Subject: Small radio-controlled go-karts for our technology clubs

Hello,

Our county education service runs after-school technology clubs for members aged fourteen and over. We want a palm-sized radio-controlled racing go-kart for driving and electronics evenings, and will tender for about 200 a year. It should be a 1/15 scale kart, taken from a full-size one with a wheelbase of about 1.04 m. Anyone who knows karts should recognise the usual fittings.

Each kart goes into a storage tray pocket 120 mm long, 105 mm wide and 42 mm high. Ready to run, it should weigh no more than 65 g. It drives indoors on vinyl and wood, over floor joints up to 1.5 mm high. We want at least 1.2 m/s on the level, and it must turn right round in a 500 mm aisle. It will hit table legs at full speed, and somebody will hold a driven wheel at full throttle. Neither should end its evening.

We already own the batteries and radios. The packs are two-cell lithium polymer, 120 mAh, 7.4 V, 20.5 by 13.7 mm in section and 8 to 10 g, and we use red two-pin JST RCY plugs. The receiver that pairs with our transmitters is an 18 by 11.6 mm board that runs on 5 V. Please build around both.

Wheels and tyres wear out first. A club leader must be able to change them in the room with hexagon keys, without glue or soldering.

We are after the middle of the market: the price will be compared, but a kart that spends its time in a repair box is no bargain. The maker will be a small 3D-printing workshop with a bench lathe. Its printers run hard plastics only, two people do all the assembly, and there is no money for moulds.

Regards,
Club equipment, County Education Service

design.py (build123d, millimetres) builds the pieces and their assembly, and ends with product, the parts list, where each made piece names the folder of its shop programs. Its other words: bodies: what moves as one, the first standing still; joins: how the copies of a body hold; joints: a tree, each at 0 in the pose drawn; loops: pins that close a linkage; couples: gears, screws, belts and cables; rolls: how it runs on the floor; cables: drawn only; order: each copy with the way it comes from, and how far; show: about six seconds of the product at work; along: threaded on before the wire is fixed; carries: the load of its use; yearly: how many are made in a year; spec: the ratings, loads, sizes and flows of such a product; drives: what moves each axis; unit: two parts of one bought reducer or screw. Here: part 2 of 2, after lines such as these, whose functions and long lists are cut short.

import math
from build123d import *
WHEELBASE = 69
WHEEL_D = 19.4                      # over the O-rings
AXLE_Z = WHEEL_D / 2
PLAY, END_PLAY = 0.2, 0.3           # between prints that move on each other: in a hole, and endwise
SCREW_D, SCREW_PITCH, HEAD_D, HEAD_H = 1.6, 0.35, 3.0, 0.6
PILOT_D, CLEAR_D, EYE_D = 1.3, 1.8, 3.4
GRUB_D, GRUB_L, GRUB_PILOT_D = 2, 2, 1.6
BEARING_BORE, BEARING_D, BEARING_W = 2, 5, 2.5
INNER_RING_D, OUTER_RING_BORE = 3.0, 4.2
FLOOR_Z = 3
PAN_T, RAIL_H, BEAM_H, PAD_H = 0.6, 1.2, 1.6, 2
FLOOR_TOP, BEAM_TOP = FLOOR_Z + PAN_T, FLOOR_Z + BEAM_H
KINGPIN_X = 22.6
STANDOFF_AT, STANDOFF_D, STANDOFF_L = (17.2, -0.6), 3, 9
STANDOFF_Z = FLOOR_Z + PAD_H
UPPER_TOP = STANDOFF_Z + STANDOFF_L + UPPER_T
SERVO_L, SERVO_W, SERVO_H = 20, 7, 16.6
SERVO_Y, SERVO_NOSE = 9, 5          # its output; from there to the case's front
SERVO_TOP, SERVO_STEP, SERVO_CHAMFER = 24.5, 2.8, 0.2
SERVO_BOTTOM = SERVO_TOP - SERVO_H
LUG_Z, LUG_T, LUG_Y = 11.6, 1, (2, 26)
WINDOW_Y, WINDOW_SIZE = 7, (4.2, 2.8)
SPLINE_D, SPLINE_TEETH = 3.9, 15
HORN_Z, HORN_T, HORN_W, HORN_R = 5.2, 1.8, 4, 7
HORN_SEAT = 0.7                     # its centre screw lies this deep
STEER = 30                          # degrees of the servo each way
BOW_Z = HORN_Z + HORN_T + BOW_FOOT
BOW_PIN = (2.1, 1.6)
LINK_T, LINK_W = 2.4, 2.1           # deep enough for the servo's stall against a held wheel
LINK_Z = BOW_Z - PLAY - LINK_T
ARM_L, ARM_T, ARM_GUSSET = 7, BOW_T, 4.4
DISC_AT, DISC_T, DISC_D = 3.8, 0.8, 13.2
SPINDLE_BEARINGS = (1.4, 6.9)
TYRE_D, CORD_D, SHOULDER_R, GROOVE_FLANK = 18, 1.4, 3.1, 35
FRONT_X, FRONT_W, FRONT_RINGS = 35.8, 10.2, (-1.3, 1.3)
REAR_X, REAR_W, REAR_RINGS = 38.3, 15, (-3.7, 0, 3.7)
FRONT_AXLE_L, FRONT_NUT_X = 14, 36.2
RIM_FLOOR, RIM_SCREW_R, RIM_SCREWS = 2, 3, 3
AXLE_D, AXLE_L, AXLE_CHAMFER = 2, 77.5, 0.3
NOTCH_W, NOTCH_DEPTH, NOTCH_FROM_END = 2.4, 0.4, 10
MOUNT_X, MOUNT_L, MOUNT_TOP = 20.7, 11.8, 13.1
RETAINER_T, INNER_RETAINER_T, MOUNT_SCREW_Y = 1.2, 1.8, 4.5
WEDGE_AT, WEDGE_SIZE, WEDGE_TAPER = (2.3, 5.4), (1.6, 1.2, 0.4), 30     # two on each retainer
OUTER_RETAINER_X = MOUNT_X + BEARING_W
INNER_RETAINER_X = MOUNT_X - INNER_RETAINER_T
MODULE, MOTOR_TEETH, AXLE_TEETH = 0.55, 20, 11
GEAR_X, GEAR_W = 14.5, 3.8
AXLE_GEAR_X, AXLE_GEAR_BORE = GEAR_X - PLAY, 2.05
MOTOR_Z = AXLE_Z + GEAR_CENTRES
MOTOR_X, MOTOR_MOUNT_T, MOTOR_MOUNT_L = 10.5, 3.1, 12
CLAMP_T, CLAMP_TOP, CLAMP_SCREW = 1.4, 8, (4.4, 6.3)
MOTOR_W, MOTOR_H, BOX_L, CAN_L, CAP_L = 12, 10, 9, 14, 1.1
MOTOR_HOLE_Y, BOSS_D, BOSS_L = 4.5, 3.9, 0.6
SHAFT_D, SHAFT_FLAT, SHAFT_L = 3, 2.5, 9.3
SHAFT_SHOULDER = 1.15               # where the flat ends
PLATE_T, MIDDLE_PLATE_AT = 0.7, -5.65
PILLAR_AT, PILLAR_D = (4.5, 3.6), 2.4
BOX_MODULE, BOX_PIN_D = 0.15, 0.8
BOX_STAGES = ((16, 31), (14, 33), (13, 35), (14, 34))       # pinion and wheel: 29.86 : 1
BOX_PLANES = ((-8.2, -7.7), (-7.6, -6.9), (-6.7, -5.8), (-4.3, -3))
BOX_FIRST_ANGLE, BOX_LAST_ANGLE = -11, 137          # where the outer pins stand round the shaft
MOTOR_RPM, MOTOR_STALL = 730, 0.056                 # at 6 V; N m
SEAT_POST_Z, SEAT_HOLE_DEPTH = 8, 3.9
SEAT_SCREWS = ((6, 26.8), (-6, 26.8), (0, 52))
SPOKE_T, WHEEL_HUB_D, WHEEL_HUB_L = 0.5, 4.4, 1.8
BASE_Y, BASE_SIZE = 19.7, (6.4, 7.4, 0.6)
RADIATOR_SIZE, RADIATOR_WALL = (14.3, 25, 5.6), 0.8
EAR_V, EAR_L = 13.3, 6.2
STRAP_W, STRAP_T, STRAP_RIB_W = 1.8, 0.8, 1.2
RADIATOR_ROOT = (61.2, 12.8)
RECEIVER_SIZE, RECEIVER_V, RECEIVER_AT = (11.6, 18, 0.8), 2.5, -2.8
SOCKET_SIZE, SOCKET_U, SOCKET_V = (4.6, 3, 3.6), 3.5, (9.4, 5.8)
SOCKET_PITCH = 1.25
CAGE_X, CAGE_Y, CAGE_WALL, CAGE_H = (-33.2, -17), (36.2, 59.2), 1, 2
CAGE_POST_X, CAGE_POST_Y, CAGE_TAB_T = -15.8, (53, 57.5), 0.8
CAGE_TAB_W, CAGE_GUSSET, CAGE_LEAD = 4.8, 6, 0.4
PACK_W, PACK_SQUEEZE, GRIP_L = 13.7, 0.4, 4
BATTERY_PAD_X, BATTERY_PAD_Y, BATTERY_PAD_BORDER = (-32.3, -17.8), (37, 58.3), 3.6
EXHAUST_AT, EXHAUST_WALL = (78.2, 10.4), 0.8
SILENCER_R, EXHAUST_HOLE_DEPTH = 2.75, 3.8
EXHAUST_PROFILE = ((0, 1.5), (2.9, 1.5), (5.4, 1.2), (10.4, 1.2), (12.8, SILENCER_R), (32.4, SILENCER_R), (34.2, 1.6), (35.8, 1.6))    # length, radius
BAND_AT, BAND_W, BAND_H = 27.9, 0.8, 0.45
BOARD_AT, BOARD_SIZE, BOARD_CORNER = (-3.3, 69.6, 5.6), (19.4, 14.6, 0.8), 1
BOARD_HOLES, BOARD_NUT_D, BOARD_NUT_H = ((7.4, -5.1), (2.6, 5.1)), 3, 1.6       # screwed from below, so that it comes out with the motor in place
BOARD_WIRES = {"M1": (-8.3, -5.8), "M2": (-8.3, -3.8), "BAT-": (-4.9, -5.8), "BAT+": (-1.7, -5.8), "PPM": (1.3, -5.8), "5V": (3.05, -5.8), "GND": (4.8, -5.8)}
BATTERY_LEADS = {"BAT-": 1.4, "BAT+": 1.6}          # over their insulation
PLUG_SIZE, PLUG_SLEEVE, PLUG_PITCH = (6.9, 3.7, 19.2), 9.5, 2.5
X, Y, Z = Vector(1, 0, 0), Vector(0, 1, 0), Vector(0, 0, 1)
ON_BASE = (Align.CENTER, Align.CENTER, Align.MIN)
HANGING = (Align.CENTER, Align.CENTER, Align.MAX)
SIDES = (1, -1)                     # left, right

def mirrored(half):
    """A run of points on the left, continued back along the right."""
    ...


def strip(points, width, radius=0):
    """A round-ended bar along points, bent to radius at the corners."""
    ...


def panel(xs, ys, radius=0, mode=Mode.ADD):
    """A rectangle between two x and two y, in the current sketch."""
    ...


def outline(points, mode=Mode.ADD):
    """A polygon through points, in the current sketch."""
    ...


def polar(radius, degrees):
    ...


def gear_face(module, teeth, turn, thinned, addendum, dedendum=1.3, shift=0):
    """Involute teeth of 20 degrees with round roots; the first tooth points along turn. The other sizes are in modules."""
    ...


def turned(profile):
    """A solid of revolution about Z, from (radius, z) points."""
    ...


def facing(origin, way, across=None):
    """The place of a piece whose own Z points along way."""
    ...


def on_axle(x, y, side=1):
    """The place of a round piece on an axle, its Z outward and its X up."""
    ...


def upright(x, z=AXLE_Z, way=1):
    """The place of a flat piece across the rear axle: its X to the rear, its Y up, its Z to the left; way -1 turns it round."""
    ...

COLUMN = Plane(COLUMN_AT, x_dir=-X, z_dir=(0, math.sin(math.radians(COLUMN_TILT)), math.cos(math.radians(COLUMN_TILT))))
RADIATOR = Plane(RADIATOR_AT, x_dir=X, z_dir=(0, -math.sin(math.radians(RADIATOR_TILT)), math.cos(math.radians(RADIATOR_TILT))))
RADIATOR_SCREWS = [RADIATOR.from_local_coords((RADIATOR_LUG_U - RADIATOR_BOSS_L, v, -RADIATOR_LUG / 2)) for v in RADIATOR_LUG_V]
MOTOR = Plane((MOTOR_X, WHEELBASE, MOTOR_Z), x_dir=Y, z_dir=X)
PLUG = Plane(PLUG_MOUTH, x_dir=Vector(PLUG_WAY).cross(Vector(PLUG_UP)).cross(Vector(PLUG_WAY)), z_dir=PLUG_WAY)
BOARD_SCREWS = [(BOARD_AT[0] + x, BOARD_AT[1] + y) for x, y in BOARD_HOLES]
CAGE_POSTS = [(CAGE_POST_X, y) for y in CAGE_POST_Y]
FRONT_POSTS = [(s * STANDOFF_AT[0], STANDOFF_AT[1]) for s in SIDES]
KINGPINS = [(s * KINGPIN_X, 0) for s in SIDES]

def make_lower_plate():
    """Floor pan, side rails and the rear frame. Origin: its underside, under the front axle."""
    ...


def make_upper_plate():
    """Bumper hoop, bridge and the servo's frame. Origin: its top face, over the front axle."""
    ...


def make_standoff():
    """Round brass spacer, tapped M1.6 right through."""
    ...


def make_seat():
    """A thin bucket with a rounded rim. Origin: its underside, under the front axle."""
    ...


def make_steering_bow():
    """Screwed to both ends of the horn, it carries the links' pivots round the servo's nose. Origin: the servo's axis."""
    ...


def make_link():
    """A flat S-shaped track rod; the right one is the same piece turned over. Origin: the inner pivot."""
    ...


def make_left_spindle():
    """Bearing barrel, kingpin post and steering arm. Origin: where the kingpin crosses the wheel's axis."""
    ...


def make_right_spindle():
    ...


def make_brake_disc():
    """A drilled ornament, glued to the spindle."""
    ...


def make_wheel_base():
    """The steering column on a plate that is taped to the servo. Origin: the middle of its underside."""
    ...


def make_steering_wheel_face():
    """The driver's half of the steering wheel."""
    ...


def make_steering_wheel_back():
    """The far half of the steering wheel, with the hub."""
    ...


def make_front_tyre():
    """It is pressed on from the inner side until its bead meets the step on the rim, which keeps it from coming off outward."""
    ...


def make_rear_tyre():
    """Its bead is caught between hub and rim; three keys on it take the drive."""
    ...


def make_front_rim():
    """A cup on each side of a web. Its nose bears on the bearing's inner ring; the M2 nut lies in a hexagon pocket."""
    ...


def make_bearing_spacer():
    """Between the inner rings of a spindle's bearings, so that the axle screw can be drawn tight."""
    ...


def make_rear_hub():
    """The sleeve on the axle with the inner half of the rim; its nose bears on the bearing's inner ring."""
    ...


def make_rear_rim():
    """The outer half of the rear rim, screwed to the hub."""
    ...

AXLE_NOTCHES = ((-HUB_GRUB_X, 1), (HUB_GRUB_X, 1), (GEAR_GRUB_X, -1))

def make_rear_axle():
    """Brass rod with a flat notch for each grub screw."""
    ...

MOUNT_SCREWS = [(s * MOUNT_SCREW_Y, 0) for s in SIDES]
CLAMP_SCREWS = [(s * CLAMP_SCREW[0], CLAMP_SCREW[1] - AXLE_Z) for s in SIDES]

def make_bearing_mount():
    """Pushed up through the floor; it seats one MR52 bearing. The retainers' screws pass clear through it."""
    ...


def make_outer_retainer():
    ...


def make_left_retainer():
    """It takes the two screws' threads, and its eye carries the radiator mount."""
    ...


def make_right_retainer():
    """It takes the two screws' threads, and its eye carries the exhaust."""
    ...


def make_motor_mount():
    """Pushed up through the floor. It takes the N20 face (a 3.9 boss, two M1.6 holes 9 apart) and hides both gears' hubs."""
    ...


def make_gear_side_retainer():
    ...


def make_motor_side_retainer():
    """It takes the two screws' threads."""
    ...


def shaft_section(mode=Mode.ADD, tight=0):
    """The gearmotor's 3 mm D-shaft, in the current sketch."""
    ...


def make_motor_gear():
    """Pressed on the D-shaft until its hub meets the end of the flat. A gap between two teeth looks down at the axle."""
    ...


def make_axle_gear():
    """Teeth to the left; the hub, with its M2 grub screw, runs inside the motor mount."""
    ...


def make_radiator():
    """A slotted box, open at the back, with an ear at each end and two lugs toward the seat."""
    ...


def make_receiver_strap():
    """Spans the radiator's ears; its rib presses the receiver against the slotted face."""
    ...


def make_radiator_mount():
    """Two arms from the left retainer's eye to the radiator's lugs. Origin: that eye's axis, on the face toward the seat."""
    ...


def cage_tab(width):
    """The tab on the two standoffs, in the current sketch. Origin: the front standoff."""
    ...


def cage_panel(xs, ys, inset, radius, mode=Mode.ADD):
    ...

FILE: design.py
def make_battery_holder():
    """An open frame that grips an upright two-cell 120 mAh pack of 20.5 x 13.7 between its springy long sides. Origin: its top face."""
    middle = Vector(sum(CAGE_X) / 2 - CAGE_POST_X, sum(CAGE_Y) / 2 - CAGE_POST_Y[0])
    wall, grip = (CAGE_X[1] - CAGE_X[0]) / 2 - CAGE_WALL, (PACK_W - PACK_SQUEEZE) / 2
    with BuildPart() as holder:
        with BuildSketch():
            outline([(CAGE_X[1] - CAGE_POST_X, 0), polar(CAGE_TAB_W / 2, -35), (CAGE_X[1] - CAGE_POST_X, -CAGE_GUSSET)])
            cage_tab(CAGE_TAB_W)
            cage_panel(CAGE_X, CAGE_Y, 0, 1.8)
            cage_panel(CAGE_X, CAGE_Y, CAGE_WALL, 0.8, Mode.SUBTRACT)
        extrude(amount=-CAGE_H)
        chamfer(holder.faces().sort_by(Axis.Z)[-1].inner_wires().sort_by(SortBy.LENGTH)[-1].edges(), CAGE_LEAD)
        with BuildSketch(Plane(middle, x_dir=X, z_dir=-Y)):     # a ramped rib on each long side
            for s in SIDES:
                outline([(s * wall, -CAGE_LEAD), (s * grip, -0.7 * CAGE_H), (s * grip, -CAGE_H), (s * wall, -CAGE_H)])
        extrude(amount=GRIP_L / 2, both=True)
        with Locations(*((0, y - CAGE_POST_Y[0], -CAGE_TAB_T) for y in CAGE_POST_Y)):      # sockets for the standoffs
            Cylinder(STANDOFF_D / 2 + 0.05, CAGE_H, align=HANGING, mode=Mode.SUBTRACT)
    return holder.part


def make_battery_pad():
    """The pack stands on it, over the right side rail."""
    with BuildPart() as pad:
        with BuildSketch():
            cage_panel(BATTERY_PAD_X, BATTERY_PAD_Y, 0, 0.8)
            cage_panel(BATTERY_PAD_X, BATTERY_PAD_Y, BATTERY_PAD_BORDER, 0.8, Mode.SUBTRACT)
            cage_tab(EYE_D)
        extrude(amount=PAD_H - RAIL_H)
    return pad.part


def make_exhaust():
    """A solid pipe, which takes the screw, and a hollow silencer with a band round it."""
    hollow = [(radius - EXHAUST_WALL, along) for along, radius in EXHAUST_PROFILE[:3:-1]]
    inner, outer = SILENCER_R - EXHAUST_WALL / 2, SILENCER_R + BAND_H
    with BuildPart() as exhaust:
        add(turned([(PILOT_D / 2, 0), *((radius, along) for along, radius in EXHAUST_PROFILE), *hollow, (0, EXHAUST_PROFILE[3][0]), (0, EXHAUST_HOLE_DEPTH), (PILOT_D / 2, EXHAUST_HOLE_DEPTH)]))
        add(turned([(inner, BAND_AT), (outer, BAND_AT), (outer, BAND_AT + BAND_W), (inner, BAND_AT + BAND_W + outer - inner)]))
    return exhaust.part


def make_speed_controller():
    """The bare board: fuses, gate driver, H-bridge, 5 V step-down converter, pulse decoder and low-voltage cut-off."""
    with BuildPart() as board:
        with BuildSketch():
            RectangleRounded(*BOARD_SIZE[:2], BOARD_CORNER)
            with Locations(*BOARD_HOLES):
                Circle(CLEAR_D / 2, mode=Mode.SUBTRACT)
        extrude(amount=BOARD_SIZE[2])
    return board.part


# ---------------------------------------------------------------- bought: gearmotor

BOX_CENTRES = [BOX_MODULE * (pinion + wheel) / 2 for pinion, wheel in BOX_STAGES]


def box_pins():
    """Where the rotor, the three clusters and the output stand in the gearbox."""
    first, last = polar(BOX_CENTRES[0], BOX_FIRST_ANGLE), polar(BOX_CENTRES[3], BOX_LAST_ANGLE)
    span = last - first
    corner = math.degrees(math.acos((BOX_CENTRES[1] ** 2 + span.length ** 2 - BOX_CENTRES[2] ** 2) / (2 * BOX_CENTRES[1] * span.length)))
    return [Vector(), first, first + polar(BOX_CENTRES[1], math.degrees(math.atan2(span.Y, span.X)) - corner), last, Vector()]


BOX_PINS = box_pins()


def box_teeth(stage, wheel):
    """The pinion (0) or the wheel (1) of a stage, turned so that the two mesh."""
    way, teeth = BOX_PINS[stage + 1] - BOX_PINS[stage], BOX_STAGES[stage][wheel]
    return gear_face(BOX_MODULE, teeth, math.degrees(math.atan2(way.Y, way.X)) + wheel * (180 + 180 / teeth), thinned=0.2, addendum=0.9)


def can_section():
    with BuildSketch(mode=Mode.PRIVATE) as section:
        Circle(MOTOR_W / 2)
        Rectangle(MOTOR_W + 1, MOTOR_H, mode=Mode.INTERSECT)
    add(section.sketch)


def make_motor_can():
    with BuildPart() as can:
        with BuildSketch(Plane.XY.offset(-BOX_L)):
            can_section()
        extrude(amount=-CAN_L)
        fillet(can.faces().sort_by(Axis.Z)[-1].edges(), 0.5)
        with Locations((0, 0, -BOX_L - 0.6)):
            Cylinder(3.7, CAN_L, align=HANGING, mode=Mode.SUBTRACT)
        Cylinder(0.53, 2 * BOX_L + 2, mode=Mode.SUBTRACT)
        for s in SIDES:                 # the dents that locate the magnets, and the notch for the cap's key
            with BuildSketch(Plane((0, s * MOTOR_H / 2, -BOX_L - 7), x_dir=Z, z_dir=s * Y)):
                with GridLocations(0, 4.3, 1, 2):
                    SlotOverall(5.4, 0.7)
            extrude(amount=-0.25, mode=Mode.SUBTRACT)
            with Locations((0, s * MOTOR_H / 2, -BOX_L - CAN_L)):
                Box(1.6, 1.2, 1.5, align=ON_BASE, mode=Mode.SUBTRACT)
            with Locations((s * MOTOR_W / 2, 0, -BOX_L - CAN_L)):      # on each round side, the crimp that holds the cap, and a dimple
                Box(0.8, 2.4, 1.4, align=ON_BASE, mode=Mode.SUBTRACT)
            with Locations(facing((s * MOTOR_W / 2, 0, -BOX_L - 1.8), s * X)):
                Cylinder(0.5, 0.5, mode=Mode.SUBTRACT)
    return can.part


MOTOR_TERMINAL_Y, MOTOR_END = 3.5, -BOX_L - CAN_L - CAP_L


def make_motor_cap():
    with BuildPart() as cap:
        with BuildSketch(Plane.XY.offset(MOTOR_END)):
            can_section()
        extrude(amount=CAP_L)
        with Locations(*((0, s * (MOTOR_H / 2 - 0.4), MOTOR_END + CAP_L) for s in SIDES)):
            Box(1.6, 0.4, 1.4, align=ON_BASE)
        with Locations((0, 0, MOTOR_END)):
            Cylinder(2.5, 0.8, align=HANGING)
            with GridLocations(2 * MOTOR_TERMINAL_Y, 0, 2, 1):
                Box(0.3, 1.5, 1.5, align=HANGING)
            Cylinder(0.53, CAP_L, align=ON_BASE, mode=Mode.SUBTRACT)
    return cap.part


def make_motor_rotor():
    with BuildPart() as rotor:
        with Locations((0, 0, MOTOR_END + 0.05)):
            Cylinder(0.5, BOX_PLANES[0][0] - MOTOR_END, align=ON_BASE)
        with Locations((0, 0, -BOX_L - 0.7)):
            Cylinder(3.5, CAN_L - 0.8, align=HANGING)
        with BuildSketch(Plane.XY.offset(BOX_PLANES[0][0])):
            add(box_teeth(0, 0))
        extrude(amount=BOX_PLANES[0][1] - BOX_PLANES[0][0])
    return rotor.part


def make_gearbox_frame():
    """Three brass plates on two pillars, the gear pins and the output bush."""
    pillars = [(s * PILLAR_AT[0], s * PILLAR_AT[1]) for s in SIDES]
    with BuildPart() as frame:
        for z in (-BOX_L, MIDDLE_PLATE_AT, -PLATE_T):
            with BuildSketch(Plane.XY.offset(z)):
                RectangleRounded(MOTOR_W, MOTOR_H, 0.6)
                if z == MIDDLE_PLATE_AT:
                    panel((-MOTOR_W, -0.9), (0.8, MOTOR_H), 0.5, Mode.SUBTRACT)
            extrude(amount=PLATE_T)
        with Locations(*pillars):
            Cylinder(PILLAR_D / 2, BOX_L, align=HANGING)
        with Locations(*(pin - Z * BOX_L for pin in BOX_PINS[1:3])):
            Cylinder(BOX_PIN_D / 2, BOX_L + MIDDLE_PLATE_AT, align=ON_BASE)
        with Locations(BOX_PINS[3]):
            Cylinder(BOX_PIN_D / 2, BOX_L, align=HANGING)
        with Locations((0, 0, BOX_PLANES[3][1] + 0.05)):
            Cylinder(BOSS_D / 2, BOSS_L - BOX_PLANES[3][1] - 0.05, align=ON_BASE)
            Cylinder(SHAFT_D / 2 + 0.03, BOX_L, align=ON_BASE, mode=Mode.SUBTRACT)
        with Locations((0, 0, -BOX_L)):
            Cylinder(1.5, PLATE_T, align=ON_BASE, mode=Mode.SUBTRACT)
        with GridLocations(2 * MOTOR_HOLE_Y, 0, 2, 1):
            Cylinder(SCREW_D / 2, PLATE_T, align=HANGING, mode=Mode.SUBTRACT)
    return frame.part


def cluster(stage):
    """The wheel of a stage and the next stage's pinion, on one sleeve between two plates."""
    (start, middle), end = BOX_PLANES[stage], BOX_PLANES[stage + 1][1]
    with BuildPart() as part:
        with BuildSketch(Plane.XY.offset(start)):
            add(box_teeth(stage, 1))
        extrude(amount=middle - start)
        with BuildSketch(Plane.XY.offset(middle)):
            add(box_teeth(stage + 1, 0))
        extrude(amount=end - middle)
        with Locations((0, 0, PLATE_T - BOX_L + 0.05)):
            Cylinder(BOX_PIN_D / 2 + 0.15, BOX_L - PLATE_T - 0.1 + (MIDDLE_PLATE_AT if stage < 2 else -PLATE_T), align=ON_BASE)
        Cylinder(BOX_PIN_D / 2 + 0.02, BOX_L, align=HANGING, mode=Mode.SUBTRACT)
    return part.part


def make_motor_shaft():
    start, end = BOX_PLANES[3]
    with BuildPart() as shaft:
        with BuildSketch(Plane.XY.offset(start)):
            add(box_teeth(3, 1))
        extrude(amount=end - start)
        with Locations((0, 0, MIDDLE_PLATE_AT + PLATE_T + 0.05)):
            Cylinder(SHAFT_D / 2, SHAFT_SHOULDER - MIDDLE_PLATE_AT - PLATE_T - 0.05, align=ON_BASE)
        with BuildSketch():
            shaft_section()
        extrude(amount=SHAFT_L + 0.4)
        chamfer(shaft.faces().sort_by(Axis.Z)[-1].edges(), 0.2)
    return shaft.part


# ---------------------------------------------------------------- bought: servo (origin: on its axis, at the floor's height)

SERVO_SPAN = (-SERVO_NOSE, SERVO_L - SERVO_NOSE)


def servo_section():
    panel((-SERVO_W / 2, SERVO_W / 2), SERVO_SPAN, 0.5)


def make_servo_case():
    """The aluminium cap, stepped up over the motor, with the window for the lead."""
    low = SERVO_TOP - SERVO_STEP
    with BuildPart() as case:
        with BuildSketch(Plane.XY.offset(UPPER_TOP)):
            servo_section()
        extrude(amount=SERVO_TOP - UPPER_TOP)
        with BuildSketch(Plane.YZ):
            with BuildLine():
                Spline((0.8, low), (6.4, SERVO_TOP), tangents=((1, 0), (1, 0)))
                Polyline((6.4, SERVO_TOP), (6.4, SERVO_TOP + 1), (-SERVO_NOSE - 1, SERVO_TOP + 1), (-SERVO_NOSE - 1, low), (0.8, low))
            make_face()
        extrude(amount=SERVO_W, both=True, mode=Mode.SUBTRACT)
        chamfer([e for e in case.edges() if e.bounding_box().min.Z > low - 0.01 and e.bounding_box().size.X < SERVO_W - 0.01], SERVO_CHAMFER)
        with BuildSketch(Plane.XY.offset(low)):
            with Locations((0, WINDOW_Y - SERVO_Y)):
                RectangleRounded(*WINDOW_SIZE, 0.4)
        extrude(amount=-2.5, mode=Mode.SUBTRACT)
    return case.part


def make_servo_frame():
    """The red middle case with its two lugs."""
    with BuildPart() as frame:
        with BuildSketch(Plane.XY.offset(LUG_Z)):
            servo_section()
        extrude(amount=UPPER_TOP - LUG_Z)
        with BuildSketch(Plane.XY.offset(LUG_Z)) as lugs:
            ends = (LUG_Y[0] - SERVO_Y - 2, LUG_Y[1] - SERVO_Y + 2)
            outline(mirrored([(1.7, ends[0]), (2.9, SERVO_SPAN[0]), (2.9, SERVO_SPAN[1]), (1.7, ends[1])]))
            fillet([v for v in lugs.vertices() if abs(v.X) < 2], 1)
            with Locations(*((0, y - SERVO_Y) for y in LUG_Y)):
                Circle(CLEAR_D / 2, mode=Mode.SUBTRACT)
        extrude(amount=LUG_T)
    return frame.part


def make_servo_cover():
    """The gear cover, notched at the corners for its four screws."""
    corners = [(s * (SERVO_W / 2 - 1), y) for s in SIDES for y in (SERVO_SPAN[0] + 1, SERVO_SPAN[1] - 1)]
    with BuildPart() as cover:
        with BuildSketch(Plane.XY.offset(SERVO_BOTTOM)):
            servo_section()
        extrude(amount=LUG_Z - SERVO_BOTTOM)
        with Locations(*((x, y, LUG_Z - 0.8) for x, y in corners)):
            Box(2, 2, LUG_Z, align=HANGING, mode=Mode.SUBTRACT)
            Cylinder(0.8, 0.4, align=HANGING)
        with Locations((0, 0, SERVO_BOTTOM)):
            Cylinder(SPLINE_D / 2 + 0.03, 1.5, align=ON_BASE, mode=Mode.SUBTRACT)
            with Locations((0, 0, 1.5)):
                Cylinder(2.9, 1.1, align=ON_BASE, mode=Mode.SUBTRACT)
    return cover.part


def spline_section(mode=Mode.ADD):
    outline([polar(SPLINE_D / 2 - 0.25 * (k % 2), 180 * k / SPLINE_TEETH) for k in range(2 * SPLINE_TEETH)], mode)


SPLINE_Z = HORN_Z + HORN_SEAT + 0.6


def make_servo_output():
    with BuildPart() as output:
        with BuildSketch(Plane.XY.offset(SPLINE_Z)):
            spline_section()
        extrude(amount=SERVO_BOTTOM - SPLINE_Z)
        with Locations((0, 0, SERVO_BOTTOM)):
            Cylinder(SPLINE_D / 2, 1.55, align=ON_BASE)
            with Locations((0, 0, 1.55)):
                Cylinder(2.8, 1, align=ON_BASE)
        with Locations((0, 0, SPLINE_Z)):
            Cylinder(SCREW_D / 2, 3.2, align=ON_BASE, mode=Mode.SUBTRACT)
    return output.part


def make_servo_horn():
    """The servo's two-arm horn, cut down to one hole each side."""
    eyes = [(s * HORN_R, 0) for s in SIDES]
    with BuildPart() as horn:
        with BuildSketch(Plane.XY.offset(HORN_Z)):
            add(strip(eyes, HORN_W))
            with Locations(*eyes, (0, 0)):
                Circle(CLEAR_D / 2, mode=Mode.SUBTRACT)
        extrude(amount=HORN_T)
        with BuildSketch(Plane.XY.offset(HORN_Z)):
            Circle(2.9)
            Circle(CLEAR_D / 2, mode=Mode.SUBTRACT)
        extrude(amount=SERVO_BOTTOM - PLAY - HORN_Z)
        with BuildSketch(Plane.XY.offset(SPLINE_Z)):
            spline_section()
        extrude(amount=2, mode=Mode.SUBTRACT)
        with Locations((0, 0, HORN_Z)):
            Cylinder(HEAD_D / 2 + 0.1, HORN_SEAT, align=ON_BASE, mode=Mode.SUBTRACT)
    return horn.part


# ---------------------------------------------------------------- bought: receiver, plug, bearings, rings, screws

def make_receiver():
    """A four-channel board; its radio chip, controller and crystal face the slots."""
    face = RECEIVER_AT + RECEIVER_SIZE[2]
    with BuildPart() as board:
        with Locations((0, RECEIVER_V, RECEIVER_AT)):
            Box(*RECEIVER_SIZE, align=ON_BASE)
        for at, size in (((0, 1.5), (5, 5)), ((0, 8), (4, 4)), ((-3, -4), (2.5, 3.2))):
            with Locations((*at, face)):
                Box(*size, -RADIATOR_WALL - face, align=ON_BASE)
        with Locations((4.6, 2, face), (-4.6, 4, face)):
            with GridLocations(0, 2, 1, 6):
                Box(1.6, 0.8, 0.5, align=ON_BASE)
    return board.part


def make_receiver_socket():
    """A keyed three-pin socket of 1.25 pitch on the receiver's back."""
    width, height, depth = SOCKET_SIZE
    with BuildPart() as socket:
        Box(*SOCKET_SIZE, align=HANGING)
        with Locations((0, 0, -1)):
            Box(width - 0.6, height - 0.8, depth, align=HANGING, mode=Mode.SUBTRACT)
            chamfer(socket.faces().sort_by(Axis.Z)[0].inner_wires()[0].edges(), 0.2)
            with Locations((0, height / 2 - 0.4, 0)):
                Box(1, 0.4, depth, align=HANGING, mode=Mode.SUBTRACT)
    return socket.part


def make_lead_plug():
    """The three-pin plug on the servo's and on the controller's lead."""
    width, height, depth = SOCKET_SIZE
    with BuildPart() as plug:
        with Locations((0, 0, -1)):
            Box(width - 0.56, height - 0.8, depth - 1, align=HANGING)
            with Locations((0, height / 2 - 0.4, 0)):
                Box(1, 0.4, depth - 1, align=HANGING)
        with Locations((0, 0, -depth)):
            Box(width, height - 0.4, 1, align=HANGING)
    return plug.part


def make_battery_plug():
    """JST RCY two-pin housing, its mouth at z = 0."""
    width, height, length = PLUG_SIZE
    with BuildPart() as plug:
        Box(width, height, PLUG_SLEEVE, align=ON_BASE)
        Box(width - 0.5, height - 0.5, length, align=ON_BASE)
        fillet(plug.edges().filter_by(Axis.Z), 0.2)
        Box(width - 1, height - 1, PLUG_SLEEVE - 1, align=ON_BASE, mode=Mode.SUBTRACT)
        with Locations(*((s * PLUG_PITCH / 2, 0, PLUG_SLEEVE - 1) for s in SIDES)):
            Box(0.64, 0.64, 5, align=HANGING)
        with Locations(*((s * PLUG_PITCH / 2, 0, length) for s in SIDES)):
            Box(2, 2.2, 3, align=HANGING, mode=Mode.SUBTRACT)
    return plug.part


def make_board_nut():
    return turned([(SCREW_D / 2, 0), (BOARD_NUT_D / 2, 0), (BOARD_NUT_D / 2, BOARD_NUT_H), (SCREW_D / 2, BOARD_NUT_H)])


def make_inner_ring():
    return turned([(BEARING_BORE / 2, 0), (INNER_RING_D / 2, 0), (INNER_RING_D / 2, BEARING_W), (BEARING_BORE / 2, BEARING_W)])


def make_outer_ring():
    """With its shields, which lie below the ring's faces."""
    shield, land = INNER_RING_D / 2 + 0.03, OUTER_RING_BORE / 2
    return turned([(shield, 0.2), (land, 0.2), (land, 0), (BEARING_D / 2, 0), (BEARING_D / 2, BEARING_W), (land, BEARING_W), (land, BEARING_W - 0.2), (shield, BEARING_W - 0.2)])


def make_o_ring():
    """13 x 1.5, as it lies stretched in its groove."""
    with BuildPart() as ring:
        Torus((WHEEL_D - CORD_D) / 2, CORD_D / 2)
    return ring.part


def socket_screw(d, length, head_d, head_h, key, key_depth):
    with BuildPart() as screw:
        Cylinder(d / 2, length, align=HANGING)
        chamfer(screw.edges().sort_by(Axis.Z)[0], 0.12 * d)
        if head_h:
            Cylinder(head_d / 2, head_h, align=ON_BASE)
            fillet(screw.edges().sort_by(Axis.Z)[-1], 0.2)
        with BuildSketch(Plane.XY.offset(head_h)):
            RegularPolygon(key / 2, 6, major_radius=False)
        extrude(amount=-key_depth, mode=Mode.SUBTRACT)
    return screw.part


def make_screw(length):
    return socket_screw(SCREW_D, length, HEAD_D, HEAD_H, 0.9, 0.9)


def make_nut(d, flats, height):
    corner = flats / math.sqrt(3)
    with BuildPart() as nut:
        with BuildSketch():
            RegularPolygon(flats / 2, 6, major_radius=False)
        extrude(amount=height)
        add(turned([(d / 2, 0), (flats / 2 - 0.02, 0), (corner + 0.02, 0.25), (corner + 0.02, height - 0.25), (flats / 2 - 0.02, height), (d / 2, height)]), mode=Mode.INTERSECT)
    return nut.part


# ---------------------------------------------------------------- assembly

if __name__ == "__main__":
    screw = {length: make_screw(length) for length in (3, 4, 5, 6, 8)}
    down = lambda x, y, z: facing((x, y, z), Z)         # a screw put in from above
    up = lambda x, y, z: facing((x, y, z), -Z)          # and one from below
    standoff, spacer, link, disc, ring = make_standoff(), make_bearing_spacer(), make_link(), make_brake_disc(), make_o_ring()
    inner_ring, outer_ring, grub = make_inner_ring(), make_outer_ring(), socket_screw(GRUB_D, GRUB_L, 0, 0, 0.9, 0.8)
    front_tyre, front_rim, rear_tyre, rear_rim, rear_hub = make_front_tyre(), make_front_rim(), make_rear_tyre(), make_rear_rim(), make_rear_hub()
    bearing_mount, outer_retainer, socket, lead_plug = make_bearing_mount(), make_outer_retainer(), make_receiver_socket(), make_lead_plug()
    axle_screw, axle_nut, arm_nut, board_nut = socket_screw(2, FRONT_AXLE_L, 3.8, 2, 1.5, 1.1), make_nut(2, 4, 1.6), make_nut(SCREW_D, 3.2, 1.3), make_board_nut()
    servo, motor, radiator = Pos(0, SERVO_Y, 0), MOTOR.location, RADIATOR.location
    bearings = [*(on_axle(KINGPIN_X + x, 0, s) for s in SIDES for x in SPINDLE_BEARINGS), *(on_axle(MOUNT_X, WHEELBASE, s) for s in SIDES)]
    sockets = [radiator * Pos(s * SOCKET_U, v, RECEIVER_AT) for s in (-1, 1) for v in SOCKET_V]
    link_pivots = [(s * x, y) for x, y in ((KINGPIN_X, ARM_L), BOW_PIN) for s in SIDES]       # each has a lock nut
    grub_top = AXLE_D / 2 - NOTCH_DEPTH + GRUB_L
    cage_top = STANDOFF_Z + STANDOFF_L + CAGE_TAB_T

    assembly = Compound(children=[
        Pos(0, 0, FLOOR_Z) * make_lower_plate(),  # Lower plate-1
        Pos(0, 0, UPPER_TOP) * make_upper_plate(),  # Upper plate-1
        *[Pos(x, y, STANDOFF_Z) * standoff for x, y in FRONT_POSTS + CAGE_POSTS],  # Standoff
        *[up(x, y, FLOOR_Z) * screw[6] for x, y in FRONT_POSTS + CAGE_POSTS],  # Standoff screw
        *[down(x, y, UPPER_TOP) * screw[6] for x, y in FRONT_POSTS],  # Standoff screw
        Pos(0, 0, FLOOR_TOP) * make_seat(),  # Seat-1
        *[up(x, y, FLOOR_Z) * screw[4] for x, y in SEAT_SCREWS],  # Seat screw
        up(0, LUG_Y[1], SEAT_POST_Z) * screw[8],  # Seat post screw-1
        servo * make_servo_case(),  # Servo case-1
        servo * make_servo_frame(),  # Servo frame-1
        servo * make_servo_cover(),  # Servo cover-1
        servo * make_servo_output(),  # Servo output-1
        servo * make_servo_horn(),  # Servo horn-1
        up(0, SERVO_Y, HORN_Z + HORN_SEAT) * screw[3],  # Horn screw-1
        up(0, LUG_Y[0], LUG_Z) * screw[4],  # Short screw-1
        Pos(0, SERVO_Y, BOW_Z) * make_steering_bow(),  # Steering bow-1
        *[up(s * HORN_R, SERVO_Y, HORN_Z) * screw[4] for s in SIDES],  # Short screw
        Pos(*BOW_PIN, LINK_Z) * link,  # Link-1
        Pos(-BOW_PIN[0], BOW_PIN[1], LINK_Z + LINK_T) * Rot(0, 180, 0) * link,  # Link-2
        Pos(KINGPIN_X, 0, AXLE_Z) * make_left_spindle(),  # Left spindle-1

        Pos(-KINGPIN_X, 0, AXLE_Z) * make_right_spindle(),  # Right spindle-1
        *[down(x, y, UPPER_TOP) * screw[4] for x, y in KINGPINS],  # Kingpin screw
        *[up(x, y, FLOOR_Z) * screw[4] for x, y in KINGPINS],  # Kingpin screw
        *[up(x, y, LINK_Z - PLAY / 2) * screw[6] for x, y in link_pivots],  # Arm screw
        *[Pos(x, y, BOW_Z + ARM_T) * Rot(0, 0, 30) * arm_nut for x, y in link_pivots],  # Arm nut
        *[on_axle(KINGPIN_X + DISC_AT, 0, s) * disc for s in SIDES],  # Brake disc
        *[place * outer_ring for place in bearings],  # Bearing outer ring
        *[place * inner_ring for place in bearings],  # Bearing inner ring
        *[on_axle(KINGPIN_X + SPINDLE_BEARINGS[0] + BEARING_W, 0, s) * spacer for s in SIDES],  # Bearing spacer
        *[facing((s * (KINGPIN_X + SPINDLE_BEARINGS[0]), 0, AXLE_Z), -s * X) * axle_screw for s in SIDES],  # Front axle
        *[on_axle(FRONT_X, 0, s) * front_rim for s in SIDES],  # Front rim
        *[on_axle(FRONT_NUT_X, 0, s) * axle_nut for s in SIDES],  # Axle nut
        *[on_axle(FRONT_X, 0, s) * front_tyre for s in SIDES],  # Front tyre
        *[on_axle(FRONT_X + x, 0, s) * ring for s in SIDES for x in FRONT_RINGS],  # O-ring
        Pos(BOARD_AT) * make_speed_controller(),  # Speed controller-1
        *[Pos(x, y, BOARD_AT[2] + BOARD_SIZE[2]) * board_nut for x, y in BOARD_SCREWS],  # Board nut
        *[up(x, y, FLOOR_Z) * screw[5] for x, y in BOARD_SCREWS],  # Board screw
        upright(MOTOR_X) * make_motor_mount(),  # Motor mount-1
        upright(MOTOR_X + MOTOR_MOUNT_T, way=-1) * make_gear_side_retainer(),  # Gear side retainer-1
        upright(MOTOR_X) * make_motor_side_retainer(),  # Motor side retainer-1
        *[upright(MOTOR_X + MOTOR_MOUNT_T + CLAMP_T) * Pos(at) * screw[8] for at in CLAMP_SCREWS],  # Motor mount screw
        motor * make_motor_can(),  # Motor can-1
        motor * make_motor_cap(),  # Motor cap-1
        motor * make_motor_rotor(),  # Motor rotor-1
        motor * make_gearbox_frame(),  # Gearbox frame-1
        motor * Pos(BOX_PINS[1]) * cluster(0),  # First cluster-1
        motor * Pos(BOX_PINS[2]) * cluster(1),  # Second cluster-1
        motor * Pos(BOX_PINS[3]) * cluster(2),  # Third cluster-1
        motor * make_motor_shaft(),  # Motor shaft-1
        *[motor * Pos(s * MOTOR_HOLE_Y, 0, MOTOR_MOUNT_T) * screw[4] for s in SIDES],  # Motor screw
        upright(GEAR_X, MOTOR_Z) * make_motor_gear(),  # Motor gear-1
        upright(AXLE_GEAR_X) * make_axle_gear(),  # Axle gear-1
        upright(MOUNT_X) * bearing_mount,  # Bearing mount-1
        upright(-OUTER_RETAINER_X) * bearing_mount,  # Bearing mount-2
        *[upright(s * OUTER_RETAINER_X, way=-s) * outer_retainer for s in SIDES],  # Outer retainer
        upright(MOUNT_X) * make_left_retainer(),  # Left retainer-1
        upright(-MOUNT_X, way=-1) * make_right_retainer(),  # Right retainer-1
        *[on_axle(OUTER_RETAINER_X + RETAINER_T, WHEELBASE + y, s) * screw[6] for s in SIDES for y, _ in MOUNT_SCREWS],  # Long screw
        Pos(0, WHEELBASE, AXLE_Z) * make_rear_axle(),  # Rear axle-1
        *[facing((x, WHEELBASE, AXLE_Z + way * grub_top), way * Z) * grub for x, way in AXLE_NOTCHES],  # Grub screw
        *[on_axle(REAR_X, WHEELBASE, s) * rear_hub for s in SIDES],  # Rear hub
        *[on_axle(REAR_X, WHEELBASE, s) * rear_rim for s in SIDES],  # Rear rim
        *[on_axle(REAR_X + RIM_FLOOR, WHEELBASE, s) * Pos(polar(RIM_SCREW_R, 360 * k / RIM_SCREWS)) * screw[6] for s in SIDES for k in range(RIM_SCREWS)],  # Long screw
        *[on_axle(REAR_X, WHEELBASE, s) * rear_tyre for s in SIDES],  # Rear tyre
        *[on_axle(REAR_X + x, WHEELBASE, s) * ring for s in SIDES for x in REAR_RINGS],  # O-ring
        radiator * make_radiator(),  # Radiator-1
        radiator * make_receiver(),  # Receiver-1
        *[place * socket for place in sockets],  # Receiver socket
        *[place * lead_plug for place in sockets[:2]],  # Lead plug
        radiator * Pos(0, 0, -EAR_L - STRAP_T) * make_receiver_strap(),  # Receiver strap-1
        *[radiator * up(0, s * EAR_V, -EAR_L - STRAP_T) * screw[6] for s in SIDES],  # Long screw
        facing((RADIATOR_SCREWS[0].X, *RADIATOR_ROOT), X) * make_radiator_mount(),  # Radiator mount-1
        *[facing(at, -X) * screw[5] for at in RADIATOR_SCREWS],  # Medium screw
        facing((MOUNT_X, *RADIATOR_ROOT), X) * screw[5],  # Medium screw-3
        Pos(0, BASE_Y, SERVO_TOP) * make_wheel_base(),  # Wheel base-1
        COLUMN.location * Pos(0, 0, -SPOKE_T) * make_steering_wheel_face(),  # Steering wheel face-1
        COLUMN.location * Pos(0, 0, -SPOKE_T) * Rot(0, 180, 0) * make_steering_wheel_back(),  # Steering wheel back-1
        COLUMN.location * screw[5],  # Medium screw-4
        facing((-INNER_RETAINER_X, *EXHAUST_AT), X) * make_exhaust(),  # Exhaust-1
        facing((-MOUNT_X, *EXHAUST_AT), -X) * screw[5],  # Medium screw-5
        Pos(*CAGE_POSTS[0], FLOOR_Z + RAIL_H) * make_battery_pad(),  # Battery pad-1
        Pos(*CAGE_POSTS[0], cage_top) * make_battery_holder(),  # Battery holder-1
        *[down(x, y, cage_top) * screw[4] for x, y in CAGE_POSTS],  # Cage screw
        PLUG.location * make_battery_plug(),  # Battery plug-1
    ])


# ---------------------------------------------------------------- product

BLACK, GREY, ORANGE = "#1c1c1e plastic", "#a9abae plastic", "#e8700f plastic"
GEARMOTOR = "N20 gear motor 6 V 730 rpm 0.7 A stall, with 30:1 spur gearbox"
SERVO = "micro servo 6 g, 3.8 to 8.4 V, 0.15 N m, metal gears"
RECEIVER = "four-channel 2.4 GHz micro receiver 5 V"
BEARING = "ball bearing MR52ZZ 2x5x2.5"


def printed(finish, *names):
    return {name: {"folder": name.lower().replace(" ", "_"), "material": "PLA", "finish": finish} for name in names}


def thread(male, d, pitch, start, end):
    return {"male": male, "d": d, "pitch": pitch, "from": list(start), "to": list(end)}


def wafer_screw(length, forming=True, finish="stainless steel"):
    """forming: it goes into a print and forms its own thread there."""
    return {"bought": f"wafer-head socket screw M1.6x{length}", "material": "stainless steel 304", "finish": finish,
            "threads": [thread(True, SCREW_D, -SCREW_PITCH if forming else SCREW_PITCH, (0, 0, 0), (0, 0, -length))]}


def copies(name, *numbers):
    return [f"{name}-{k}" for k in numbers or (1,)]


def put(names, way=None, travel=30):
    return {"put": names, "from": list(way), "travel": travel} if way else {"put": names}


def onto_wedges(name, off, way):
    """A retainer comes in from way beside its mount, and then moves sideways into the wedges' pockets."""
    return {"put": [name], "path": [list(off * (WEDGE_SIZE[2] + 0.05)), list(way * 25)]}


def hinge(name, on, moves, at, axis, **more):
    return {"name": name, "type": "hinge", "on": on, "moves": moves, "at": list(at), "axis": list(axis), **more}


def wire(d, finish, *points):
    """A lead on the frame through points; it runs square out of both its ends."""
    points = [Vector(p) for p in points]
    ways = [((points[min(k + 1, len(points) - 1)] - p).normalized() if k < len(points) - 1 else Vector()) + ((p - points[k - 1]).normalized() if k else Vector()) for k, p in enumerate(points)]
    return {"d": d, "finish": finish, "through": [["frame", [round(v, 2) for v in p], [round(v, 3) for v in way.normalized()]] for p, way in zip(points, ways)]}


def board_pad(name, rises=(2,)):
    """Points straight over a wire's hole in the controller, and the top of that hole."""
    pad = Vector(BOARD_AT) + Vector(*BOARD_WIRES[name], BOARD_SIZE[2])
    return [*(pad + Z * rise for rise in rises), pad]


def plug_pin(row, pin):
    """A point behind a receiver plug, and its pin."""
    return [RADIATOR.from_local_coords((pin * SOCKET_PITCH - SOCKET_U, SOCKET_V[row], RECEIVER_AT - SOCKET_SIZE[2] - 1 - out)) for out in (1.2, 0)]


def battery_pin(side):
    return [PLUG.from_local_coords((side * PLUG_PITCH / 2, 0, PLUG_SIZE[2] + out)) for out in (-2.9, 0.3)]


def servo_wire(k, finish):
    """One of three: out of the window, down through the upper plate's loop, over the left rib and round the seat, to the receiver. The black two lie tucked under the seat."""
    inset, drop = {-1: (2.1, 1.9), 0: (0, 0), 1: (0.8, 1.6)}[k]
    over_rib = {-1: ((5.3, 22.6, 7.6), (9.4, 25.9, 6.4), (11.8, 28.4, 6.1)), 0: ((6.7, 21.3, 8.8), (11.1, 25, 7.3), (13, 28.2, 7.2)), 1: ((6.4, 20, 7.4), (11.2, 24.2, 6.1), (13, 27.4, 5.5))}[k]
    behind = {-1: ((12.3, 48, 5.1), (12.9, 52.8, 5.3), (15.8, 54.6, 7.2)), 0: ((12.8, 48, 7), (11.9, 53.6, 6.8), (15.6, 56.9, 6.6)), 1: ((13.7, 48, 5.2), (14.2, 52.2, 5), (17.4, 54.8, 5.2))}[k]
    return wire(1.2, finish, (1.3 * k, WINDOW_Y, SERVO_TOP - SERVO_STEP - 2.4), (1.3 * k + 0.1, WINDOW_Y + 0.5, 22.4), (2 + 1.1 * k, 11.4 - 0.6 * k, 24.8 - 0.4 * k), (4.9 + 0.4 * k, 15.9 - 0.8 * k, 23.7 - k),
                (4.6, 19.7 - 1.3 * k, 18.5), (4.5, 19.8 - 1.3 * k, 13), *over_rib, (14.2 - inset, 32.5, 7 - drop), (14.6 - inset, 41, 7 - drop), *behind, (20.2 + 1.1 * k, 56.8 + 0.3 * k, 7.6 - 1.1 * k), *plug_pin(1, k))


def signal_wire(k, name, finish):
    """One of three from the controller, under the radiator mount, to the receiver."""
    return wire(1, finish, *board_pad(name)[::-1], (3.4 + 1.2 * k, 60.4 + 0.6 * k, 11 - 0.3 * k), (10, 58.4 + 1.05 * k, 10.4), (17, 59.2 + 1.05 * k, 9.4 - 0.2 * k), (22.2 + 1.1 * k, 60 + 0.6 * k, 10 - 0.5 * k), *plug_pin(0, k))


def front_corner(name, k, s):
    """The steps that build one spindle with its wheel on the bench. The outer bearing stops on the shoulder, the inner one on the spacer."""
    rings = lambda n: [f"Bearing outer ring-{n}", f"Bearing inner ring-{n}"]
    return [{"group": f"{name} front tyre", "steps": [put(copies("Front rim", k)), put(copies("Front tyre", k), -s * X, 15), {"put": copies("O-ring", 2 * k - 1, 2 * k), "from": list(s * X), "travel": 12}]},
            {"group": f"{name} corner", "steps": [
                put(copies(f"{name.title()} spindle")), put(copies("Brake disc", k), s * X, 10), put(rings(2 * k), s * X, 10), put(copies("Bearing spacer", k), -s * X, 10), put(rings(2 * k - 1), -s * X, 10),
                put(copies("Front axle", k), -s * X, 20), put([f"@{name} front tyre"], s * X, 15), put(copies("Axle nut", k), s * X, 10)]}]


def rear_wheel(name, k, s):
    return {"group": f"{name} rear wheel", "steps": [
        put(copies("Rear hub", k)), put(copies("Rear tyre", k), s * X, 20), put(copies("Rear rim", k), s * X, 12), put(copies("Long screw", 3 * k + 2, 3 * k + 3, 3 * k + 4), s * X, 15),
        {"put": copies("O-ring", 3 * k + 2, 3 * k + 3, 3 * k + 4), "from": list(s * X), "travel": 16}]}


GEARBOX_BODIES = ("rotor", "first cluster", "second cluster", "third cluster", "motor shaft")
GEARBOX_COPIES = ("Motor rotor-1", "First cluster-1", "Second cluster-1", "Third cluster-1", "Motor shaft-1")
ARM_GRIP = BOW_Z + ARM_T - LINK_Z + PLAY / 2
SPEED_UP = MOTOR_TEETH / AXLE_TEETH
AXLE_STALL = 0.9 * MOTOR_STALL / SPEED_UP           # the printed gears lose a tenth
CORNERS = (("left", 1, 1), ("right", 2, -1))

product = {
    "name": "1/15 radio-controlled go-kart, light chassis",
    "yearly": 200,
    "pieces": {
        **printed(BLACK, "Lower plate", "Upper plate", "Seat", "Steering bow", "Link", "Left spindle", "Right spindle", "Front tyre", "Rear tyre", "Rear hub", "Motor mount",
                  "Gear side retainer", "Motor side retainer", "Motor gear", "Axle gear", "Bearing mount", "Outer retainer", "Left retainer", "Right retainer", "Radiator mount",
                  "Receiver strap", "Steering wheel face", "Steering wheel back", "Exhaust", "Battery pad", "Battery holder"),
        **printed(ORANGE, "Front rim", "Rear rim"),
        **printed(GREY, "Brake disc", "Radiator", "Wheel base"),
        "Standoff": {"folder": "standoff", "material": "brass C360", "finish": "brass", "threads": [thread(False, SCREW_D, SCREW_PITCH, (0, 0, 0), (0, 0, STANDOFF_L))]},
        "Bearing spacer": {"folder": "bearing_spacer", "material": "brass C360", "finish": "brass"},
        "Rear axle": {"folder": "rear_axle", "material": "brass C360", "finish": "brass"},
        "Speed controller": {"folder": "speed_controller", "material": "FR4", "finish": "green"},
        "Motor can": {"bought": GEARMOTOR, "material": "steel", "finish": "zinc steel", "grams": 4.2},
        "Motor cap": {"bought": GEARMOTOR, "material": "PA6", "finish": "black plastic", "grams": 0.3},
        "Motor rotor": {"bought": GEARMOTOR, "material": "steel", "finish": "steel", "grams": 1.8},
        "Gearbox frame": {"bought": GEARMOTOR, "material": "brass", "finish": "brass", "grams": 2.3,
                          "threads": [thread(False, SCREW_D, SCREW_PITCH, (s * MOTOR_HOLE_Y, 0, 0), (s * MOTOR_HOLE_Y, 0, -PLATE_T)) for s in SIDES]},
        **{name: {"bought": GEARMOTOR, "material": "steel", "finish": "steel", "grams": 0.1} for name in ("First cluster", "Second cluster", "Third cluster")},
        "Motor shaft": {"bought": GEARMOTOR, "material": "steel", "finish": "steel", "grams": 0.9},
        "Servo case": {"bought": SERVO, "material": "aluminium", "finish": "aluminium", "grams": 2.4},
        "Servo frame": {"bought": SERVO, "material": "aluminium", "finish": "#e0451c paint", "grams": 1.8},
        "Servo cover": {"bought": SERVO, "material": "aluminium", "finish": "aluminium", "grams": 1.5},
        "Servo output": {"bought": SERVO, "material": "steel", "finish": "steel", "grams": 0.3, "threads": [thread(False, SCREW_D, SCREW_PITCH, (0, 0, SPLINE_Z), (0, 0, SPLINE_Z + 3.2))]},
        "Servo horn": {"bought": "two-arm servo horn, 15 teeth", "material": "PA6", "finish": "#77797c plastic", "grams": 0.15},
        "Receiver": {"bought": RECEIVER, "material": "FR4", "finish": "black plastic", "grams": 0.8},
        "Receiver socket": {"bought": RECEIVER, "material": "PA6", "finish": "#e6ded0 plastic", "grams": 0.05},
        "Lead plug": {"bought": "three-pin plug, 1.25 pitch, 1 A", "material": "PA6", "finish": "#e6ded0 plastic", "grams": 0.05},
        "Battery plug": {"bought": "JST RCY two-pin battery plug, 3 A", "material": "PA6", "finish": "#dc3a14 plastic", "grams": 0.5},
        "Bearing outer ring": {"bought": BEARING, "material": "bearing steel 100Cr6", "finish": "steel", "grams": 0.14},
        "Bearing inner ring": {"bought": BEARING, "material": "bearing steel 100Cr6", "finish": "steel", "grams": 0.06},
        "O-ring": {"bought": "nitrile O-ring 13x1.5, stretched on", "material": "rubber NBR", "finish": "black rubber", "grams": 0.1},
        "Seat screw": wafer_screw(4), "Short screw": wafer_screw(4), "Kingpin screw": wafer_screw(4), "Medium screw": wafer_screw(5), "Long screw": wafer_screw(6),
        "Seat post screw": wafer_screw(8, finish="blackened steel"), "Motor mount screw": wafer_screw(8),
        "Horn screw": wafer_screw(3, False),        # the servo's own centre screw
        "Motor screw": wafer_screw(4, False), "Cage screw": wafer_screw(4, False), "Board screw": wafer_screw(5, False), "Standoff screw": wafer_screw(6, False),
        "Arm screw": {**wafer_screw(6), "threads": [thread(True, SCREW_D, -SCREW_PITCH, (0, 0, 0), (0, 0, -ARM_GRIP)), thread(True, SCREW_D, SCREW_PITCH, (0, 0, -ARM_GRIP), (0, 0, -6))]},
        "Grub screw": {"bought": "socket set screw M2x2", "material": "steel", "finish": "blackened steel", "threads": [thread(True, GRUB_D, -0.4, (0, 0, 0), (0, 0, -GRUB_L))]},
        "Front axle": {"bought": "ISO4762 M2x14"},
        "Axle nut": {"bought": "ISO4032 M2"},
        "Board nut": {"bought": "surface-mount nut M1.6, 3 x 1.6", "material": "brass", "finish": "brass", "threads": [thread(False, SCREW_D, SCREW_PITCH, (0, 0, 0), (0, 0, BOARD_NUT_H))]},
        "Arm nut": {"bought": "ISO4032 M1.6", "finish": "blackened steel"},
    },
    "bodies": {
        "frame": ["Lower plate-1"],
        "horn": ["Servo output-1", "Servo horn-1", "Horn screw-1", "Steering bow-1", *copies("Short screw", 2, 3), *copies("Arm screw", 3, 4), *copies("Arm nut", 3, 4)],
        **{f"{name} link": copies("Link", k) for name, k, s in CORNERS},
        **{f"{name} spindle": [f"{name.title()} spindle-1", f"Brake disc-{k}", f"Arm screw-{k}", f"Arm nut-{k}", *copies("Bearing outer ring", 2 * k - 1, 2 * k)] for name, k, s in CORNERS},
        **{f"{name} wheel": [f"Front axle-{k}", f"Bearing spacer-{k}", f"Front rim-{k}", f"Axle nut-{k}", f"Front tyre-{k}", *copies("O-ring", 2 * k - 1, 2 * k), *copies("Bearing inner ring", 2 * k - 1, 2 * k)] for name, k, s in CORNERS},
        "rear axle": ["Rear axle-1", "Axle gear-1", *copies("Grub screw", 1, 2, 3), *copies("Bearing inner ring", 5, 6), *copies("Rear hub", 1, 2), *copies("Rear rim", 1, 2),
                      *copies("Rear tyre", 1, 2), *copies("Long screw", *range(5, 11)), *copies("O-ring", *range(5, 11))],
        **{body: [copy] for body, copy in zip(GEARBOX_BODIES[:-1], GEARBOX_COPIES)},
        "motor shaft": ["Motor shaft-1", "Motor gear-1"],
    },
    "joins": [
        ["Motor gear-1", "Motor shaft-1", "press"],
        ["Wheel base-1", "Servo case-1", "glue"],       # double-sided tape
        *[[nut, "Speed controller-1", "solder"] for nut in copies("Board nut", 1, 2)],
        ["Steering wheel face-1", "Steering wheel back-1", "glue"],
        *[[f"Brake disc-{k}", f"{name.title()} spindle-1", "glue"] for name, k, s in CORNERS],
        *[[f"Bearing outer ring-{n}", f"{name.title()} spindle-1", "press"] for name, k, s in CORNERS for n in (2 * k - 1, 2 * k)],
        *[[f"Bearing outer ring-{4 + k}", f"Bearing mount-{k}", "press"] for k in (1, 2)],
        *[[f"Front tyre-{k}", f"Front rim-{k}", "press"] for k in (1, 2)],
        *[[f"Rear tyre-{k}", f"{part}-{k}", "press"] for k in (1, 2) for part in ("Rear hub", "Rear rim")],
        *[[f"Lead plug-{k}", f"Receiver socket-{k}", "press"] for k in (1, 2)],     # the contacts' springs hold it
    ],
    "joints": [
        hinge("steer", "frame", "horn", (0, SERVO_Y, BOW_Z), Z, range=[-STEER, STEER]),     # no stops: the transmitter's end points set this range
        *[hinge(f"{name} link", "horn", f"{name} link", (s * BOW_PIN[0], BOW_PIN[1], LINK_Z + LINK_T / 2), Z) for name, k, s in CORNERS],
        *[hinge(f"{name} kingpin", "frame", f"{name} spindle", (s * KINGPIN_X, 0, AXLE_Z), Z) for name, k, s in CORNERS],
        *[hinge(f"{name} wheel", f"{name} spindle", f"{name} wheel", (s * (KINGPIN_X + SPINDLE_BEARINGS[1]), 0, AXLE_Z), X) for name, k, s in CORNERS],
        hinge("rear axle", "frame", "rear axle", (0, WHEELBASE, AXLE_Z), X),
        *[hinge(body, "frame", body, MOTOR.from_local_coords(pin + Z * BOX_PLANES[min(k, 3)][0]), X) for k, (body, pin) in enumerate(zip(GEARBOX_BODIES, BOX_PINS))],
    ],
    "loops": [{"between": [f"{name} link", f"{name} spindle"], "at": [s * KINGPIN_X, ARM_L, LINK_Z + LINK_T / 2], "axis": [0, 0, 1]} for name, k, s in CORNERS],
    "couples": [
        {"follows": "motor shaft", "drive": "rear axle", "ratio": -1 / SPEED_UP, "between": ["Motor gear-1", "Axle gear-1"]},
        *[{"follows": GEARBOX_BODIES[k], "drive": GEARBOX_BODIES[k + 1], "ratio": -BOX_STAGES[k][1] / BOX_STAGES[k][0], "between": list(GEARBOX_COPIES[k:k + 2]), "unit": True} for k in (3, 2, 1, 0)],
    ],
    "drives": [     # the gearmotor's figures at 6 V, about what bridge and resettable fuse leave it of 7.4 V at a stall
        {"joint": "rear axle", "by": ["Motor can-1", "Motor rotor-1"], "rated": round(AXLE_STALL / 4, 4), "peak": round(AXLE_STALL, 4), "speed": round(MOTOR_RPM * SPEED_UP * 6)},
        {"joint": "steer", "by": ["Servo cover-1", "Servo output-1"], "rated": 0.04, "peak": 0.15, "speed": 750},
    ],
    "rolls": {"along": [0, -1, 0], "driven_by": "rear axle",
              "wheels": [["left wheel", "O-ring-1", "O-ring-2"], ["right wheel", "O-ring-3", "O-ring-4"], ["rear axle", *copies("O-ring", *range(5, 11))]]},
    #   7.4 V rail: battery plug, red and black leads through the clip, controller BAT+ and BAT-; through a 2 A fuse it feeds the H-bridge, its gate driver and the converter.
    #   The controller measures this rail, and brakes under 6.6 V or when the pulses cease. Each leg of the bridge breaks before it makes, whatever its input does.
    #   Its program is loaded through three pads, whose reset line disables the gate driver meanwhile; it is not part of this design.
    #   5 V rail, 1 A: the controller's step-down converter, over its three-wire lead to the receiver, and from there to the servo.
    #   Gearmotor: bridge outputs M1 and M2, two black leads to its terminals. A resettable fuse in M2 holds 0.2 A, and opens on the 0.7 A of a stall.
    #   Throttle: receiver channel 2, controller PPM. Steering: receiver channel 1, three-wire lead to the servo, which has its own driver and potentiometer.
    "cables": [
        wire(BATTERY_LEADS["BAT+"], "#dc3a14 rubber", *battery_pin(1), (-13.6, 60, 22.6), (-9.6, 61.9, 21.9), (-6.4, 61.9, 18.4), (-5.3, 62.5, 15.8), *board_pad("BAT+", (6.8, 5.8))),
        wire(BATTERY_LEADS["BAT-"], "black rubber", *battery_pin(-1), (-12.6, 58.9, 18.4), (-9.7, 60.6, 16.8), (-8.5, 62.5, 15.4), *board_pad("BAT-", (6.8, 5.8))),
        wire(1.3, "black rubber", MOTOR.from_local_coords((MOTOR_TERMINAL_Y, 0.7, MOTOR_END - 1.2)), (-15.2, 71.6, 21.5), (-15.3, 67.6, 23), (-14.7, 63.4, 21), (-12.6, 61.9, 16.4), (-11.8, 62.5, 11.8), *board_pad("M1")),
        wire(1.3, "black rubber", MOTOR.from_local_coords((-MOTOR_TERMINAL_Y, -0.7, MOTOR_END - 1.2)), (-15.1, 65.5, 14.3), (-13.2, 65.7, 11.6), *board_pad("M2")),
        servo_wire(-1, "black rubber"), servo_wire(0, "#f0600f rubber"), servo_wire(1, "black rubber"),
        signal_wire(-1, "PPM", "black rubber"), signal_wire(0, "5V", "#e8500f rubber"), signal_wire(1, "GND", "black rubber"),
    ],
    "order": [
        {"group": "linkage", "steps": [     # each pivot screw is set to leave its link free, and locked by its nut
            put(["Steering bow-1"]), put(copies("Link", 1, 2), -Z, 10), put(copies("Arm screw", 3, 4), -Z, 10), put(copies("Arm nut", 3, 4), Z, 10)]},
        {"group": "steering", "steps": [
            put(["Servo case-1", "Servo frame-1", "Servo cover-1", "Servo output-1"]),
            put(["Servo horn-1"], -Z, 10), put(["Horn screw-1"], -Z, 10),
            put(["Upper plate-1"], Z, 20), put(["Short screw-1"], -Z, 15),
            put(["@linkage"], -Y, 20), put(copies("Short screw", 2, 3), -Z, 10),
            put(["Seat-1"], Y, 20), put(["Seat post screw-1"], -Z, 15),
            put(copies("Standoff", 1, 2), -Z, 15), put(copies("Standoff screw", 5, 6), Z, 10)]},
        *[step for corner in CORNERS for step in front_corner(*corner)],
        *[rear_wheel(*corner) for corner in CORNERS],
        *[{"group": f"{name} bearing", "steps": [put(copies("Bearing mount", k)), put([f"Bearing outer ring-{4 + k}", f"Bearing inner ring-{4 + k}"], s * X, 8)]} for name, k, s in CORNERS],
        {"group": "radiator", "steps": [
            put(["Radiator-1"]), put(["Receiver-1", *copies("Receiver socket", 1, 2, 3, 4)], -RADIATOR.z_dir, 12),
            put(copies("Lead plug", 1, 2), -RADIATOR.z_dir, 12),        # while the sockets lie open, before the radiator is mounted
            put(["Receiver strap-1"], -RADIATOR.z_dir, 12), put(copies("Long screw", 11, 12), -RADIATOR.z_dir, 10),
            put(["Radiator mount-1"], -X, 10), put(copies("Medium screw", 1, 2), -X, 10)]},
        {"group": "steering wheel", "steps": [put(["Steering wheel back-1"]), put(["Steering wheel face-1"], COLUMN.z_dir, 8)]},
        {"group": "controller", "steps": [put(["Speed controller-1"]), put(copies("Board nut", 1, 2), Z, 5)]},
        put(["Lower plate-1"]),
        put(["Battery pad-1"], Z, 20), put(copies("Standoff", 3, 4), Z, 25), put(copies("Standoff screw", 3, 4), -Z, 10),
        put(["Battery holder-1"], Z, 20), put(copies("Cage screw", 1, 2), Z, 15),
        put(["@steering"], Z, 30), put([*copies("Standoff screw", 1, 2), *copies("Seat screw", 1, 2, 3)], -Z, 10),
        put(["@left corner"], X, 20), put(["@right corner"], -X, 20),
        put(copies("Kingpin screw", 1, 2), Z, 10), put(copies("Kingpin screw", 3, 4), -Z, 10),
        put(copies("Arm screw", 1, 2), -Z, 10), put(copies("Arm nut", 1, 2), Z, 12),
        put(["@controller"], Y, 30), put(copies("Board screw", 1, 2), -Z, 10),
        put(["Motor mount-1"], -Z, 25), onto_wedges("Motor side retainer-1", -X, Z), put(["Gear side retainer-1"], X, 15), put(copies("Motor mount screw", 1, 2), X, 20),
        put(["Motor can-1", "Motor cap-1", "Gearbox frame-1", *GEARBOX_COPIES], -X, 25), put(copies("Motor screw", 1, 2), X, 15),
        put(["Axle gear-1"], X, 15), put(["Motor gear-1"], X, 15),
        put(["@left bearing", "@right bearing"], -Z, 15),
        onto_wedges("Left retainer-1", -X, Y), put(["Outer retainer-1"], X, 10), put(copies("Long screw", 1, 2), X, 10),
        onto_wedges("Right retainer-1", X, Y), put(["Outer retainer-2"], -X, 10), put(copies("Long screw", 3, 4), -X, 10),
        put(["Rear axle-1"], -X, 80), put(["Grub screw-3"], -Z, 10),
        put(["@radiator"], (0, -0.45, 0.9), 25), put(["Medium screw-3"], X, 20),
        put(["Wheel base-1"], Z, 10), put(["@steering wheel"], COLUMN.z_dir, 10), put(["Medium screw-4"], COLUMN.z_dir, 10),
        put(["Exhaust-1"], (0, 0.3, 0.95), 20), put(["Medium screw-5"], -X, 10),
        put(["@left rear wheel"], X, 20), put(["@right rear wheel"], -X, 20), put(copies("Grub screw", 1, 2), Z, 12),
        put(["Battery plug-1"], -X, 20),        # it comes with the controller and stands on its leads, which are pressed into the clip
    ],
    "show": [
        {"move": {"steer": STEER}, "seconds": 1.2},
        {"move": {"steer": -STEER}, "seconds": 1.3},
        {"move": {"steer": 0}, "seconds": 0.6},
        {"move": {"rear axle": 540}, "seconds": 1.8},
        {"move": {"rear axle": 0}, "seconds": 1.4},
    ],
    "carries": [{"on": ["Battery pad-1"], "newtons": 0.1}],      # the pack, 8 to 10 g
    "spec": {"grams": 45, "volts": 7.4, "size": [92.4, 107, 37]},
}
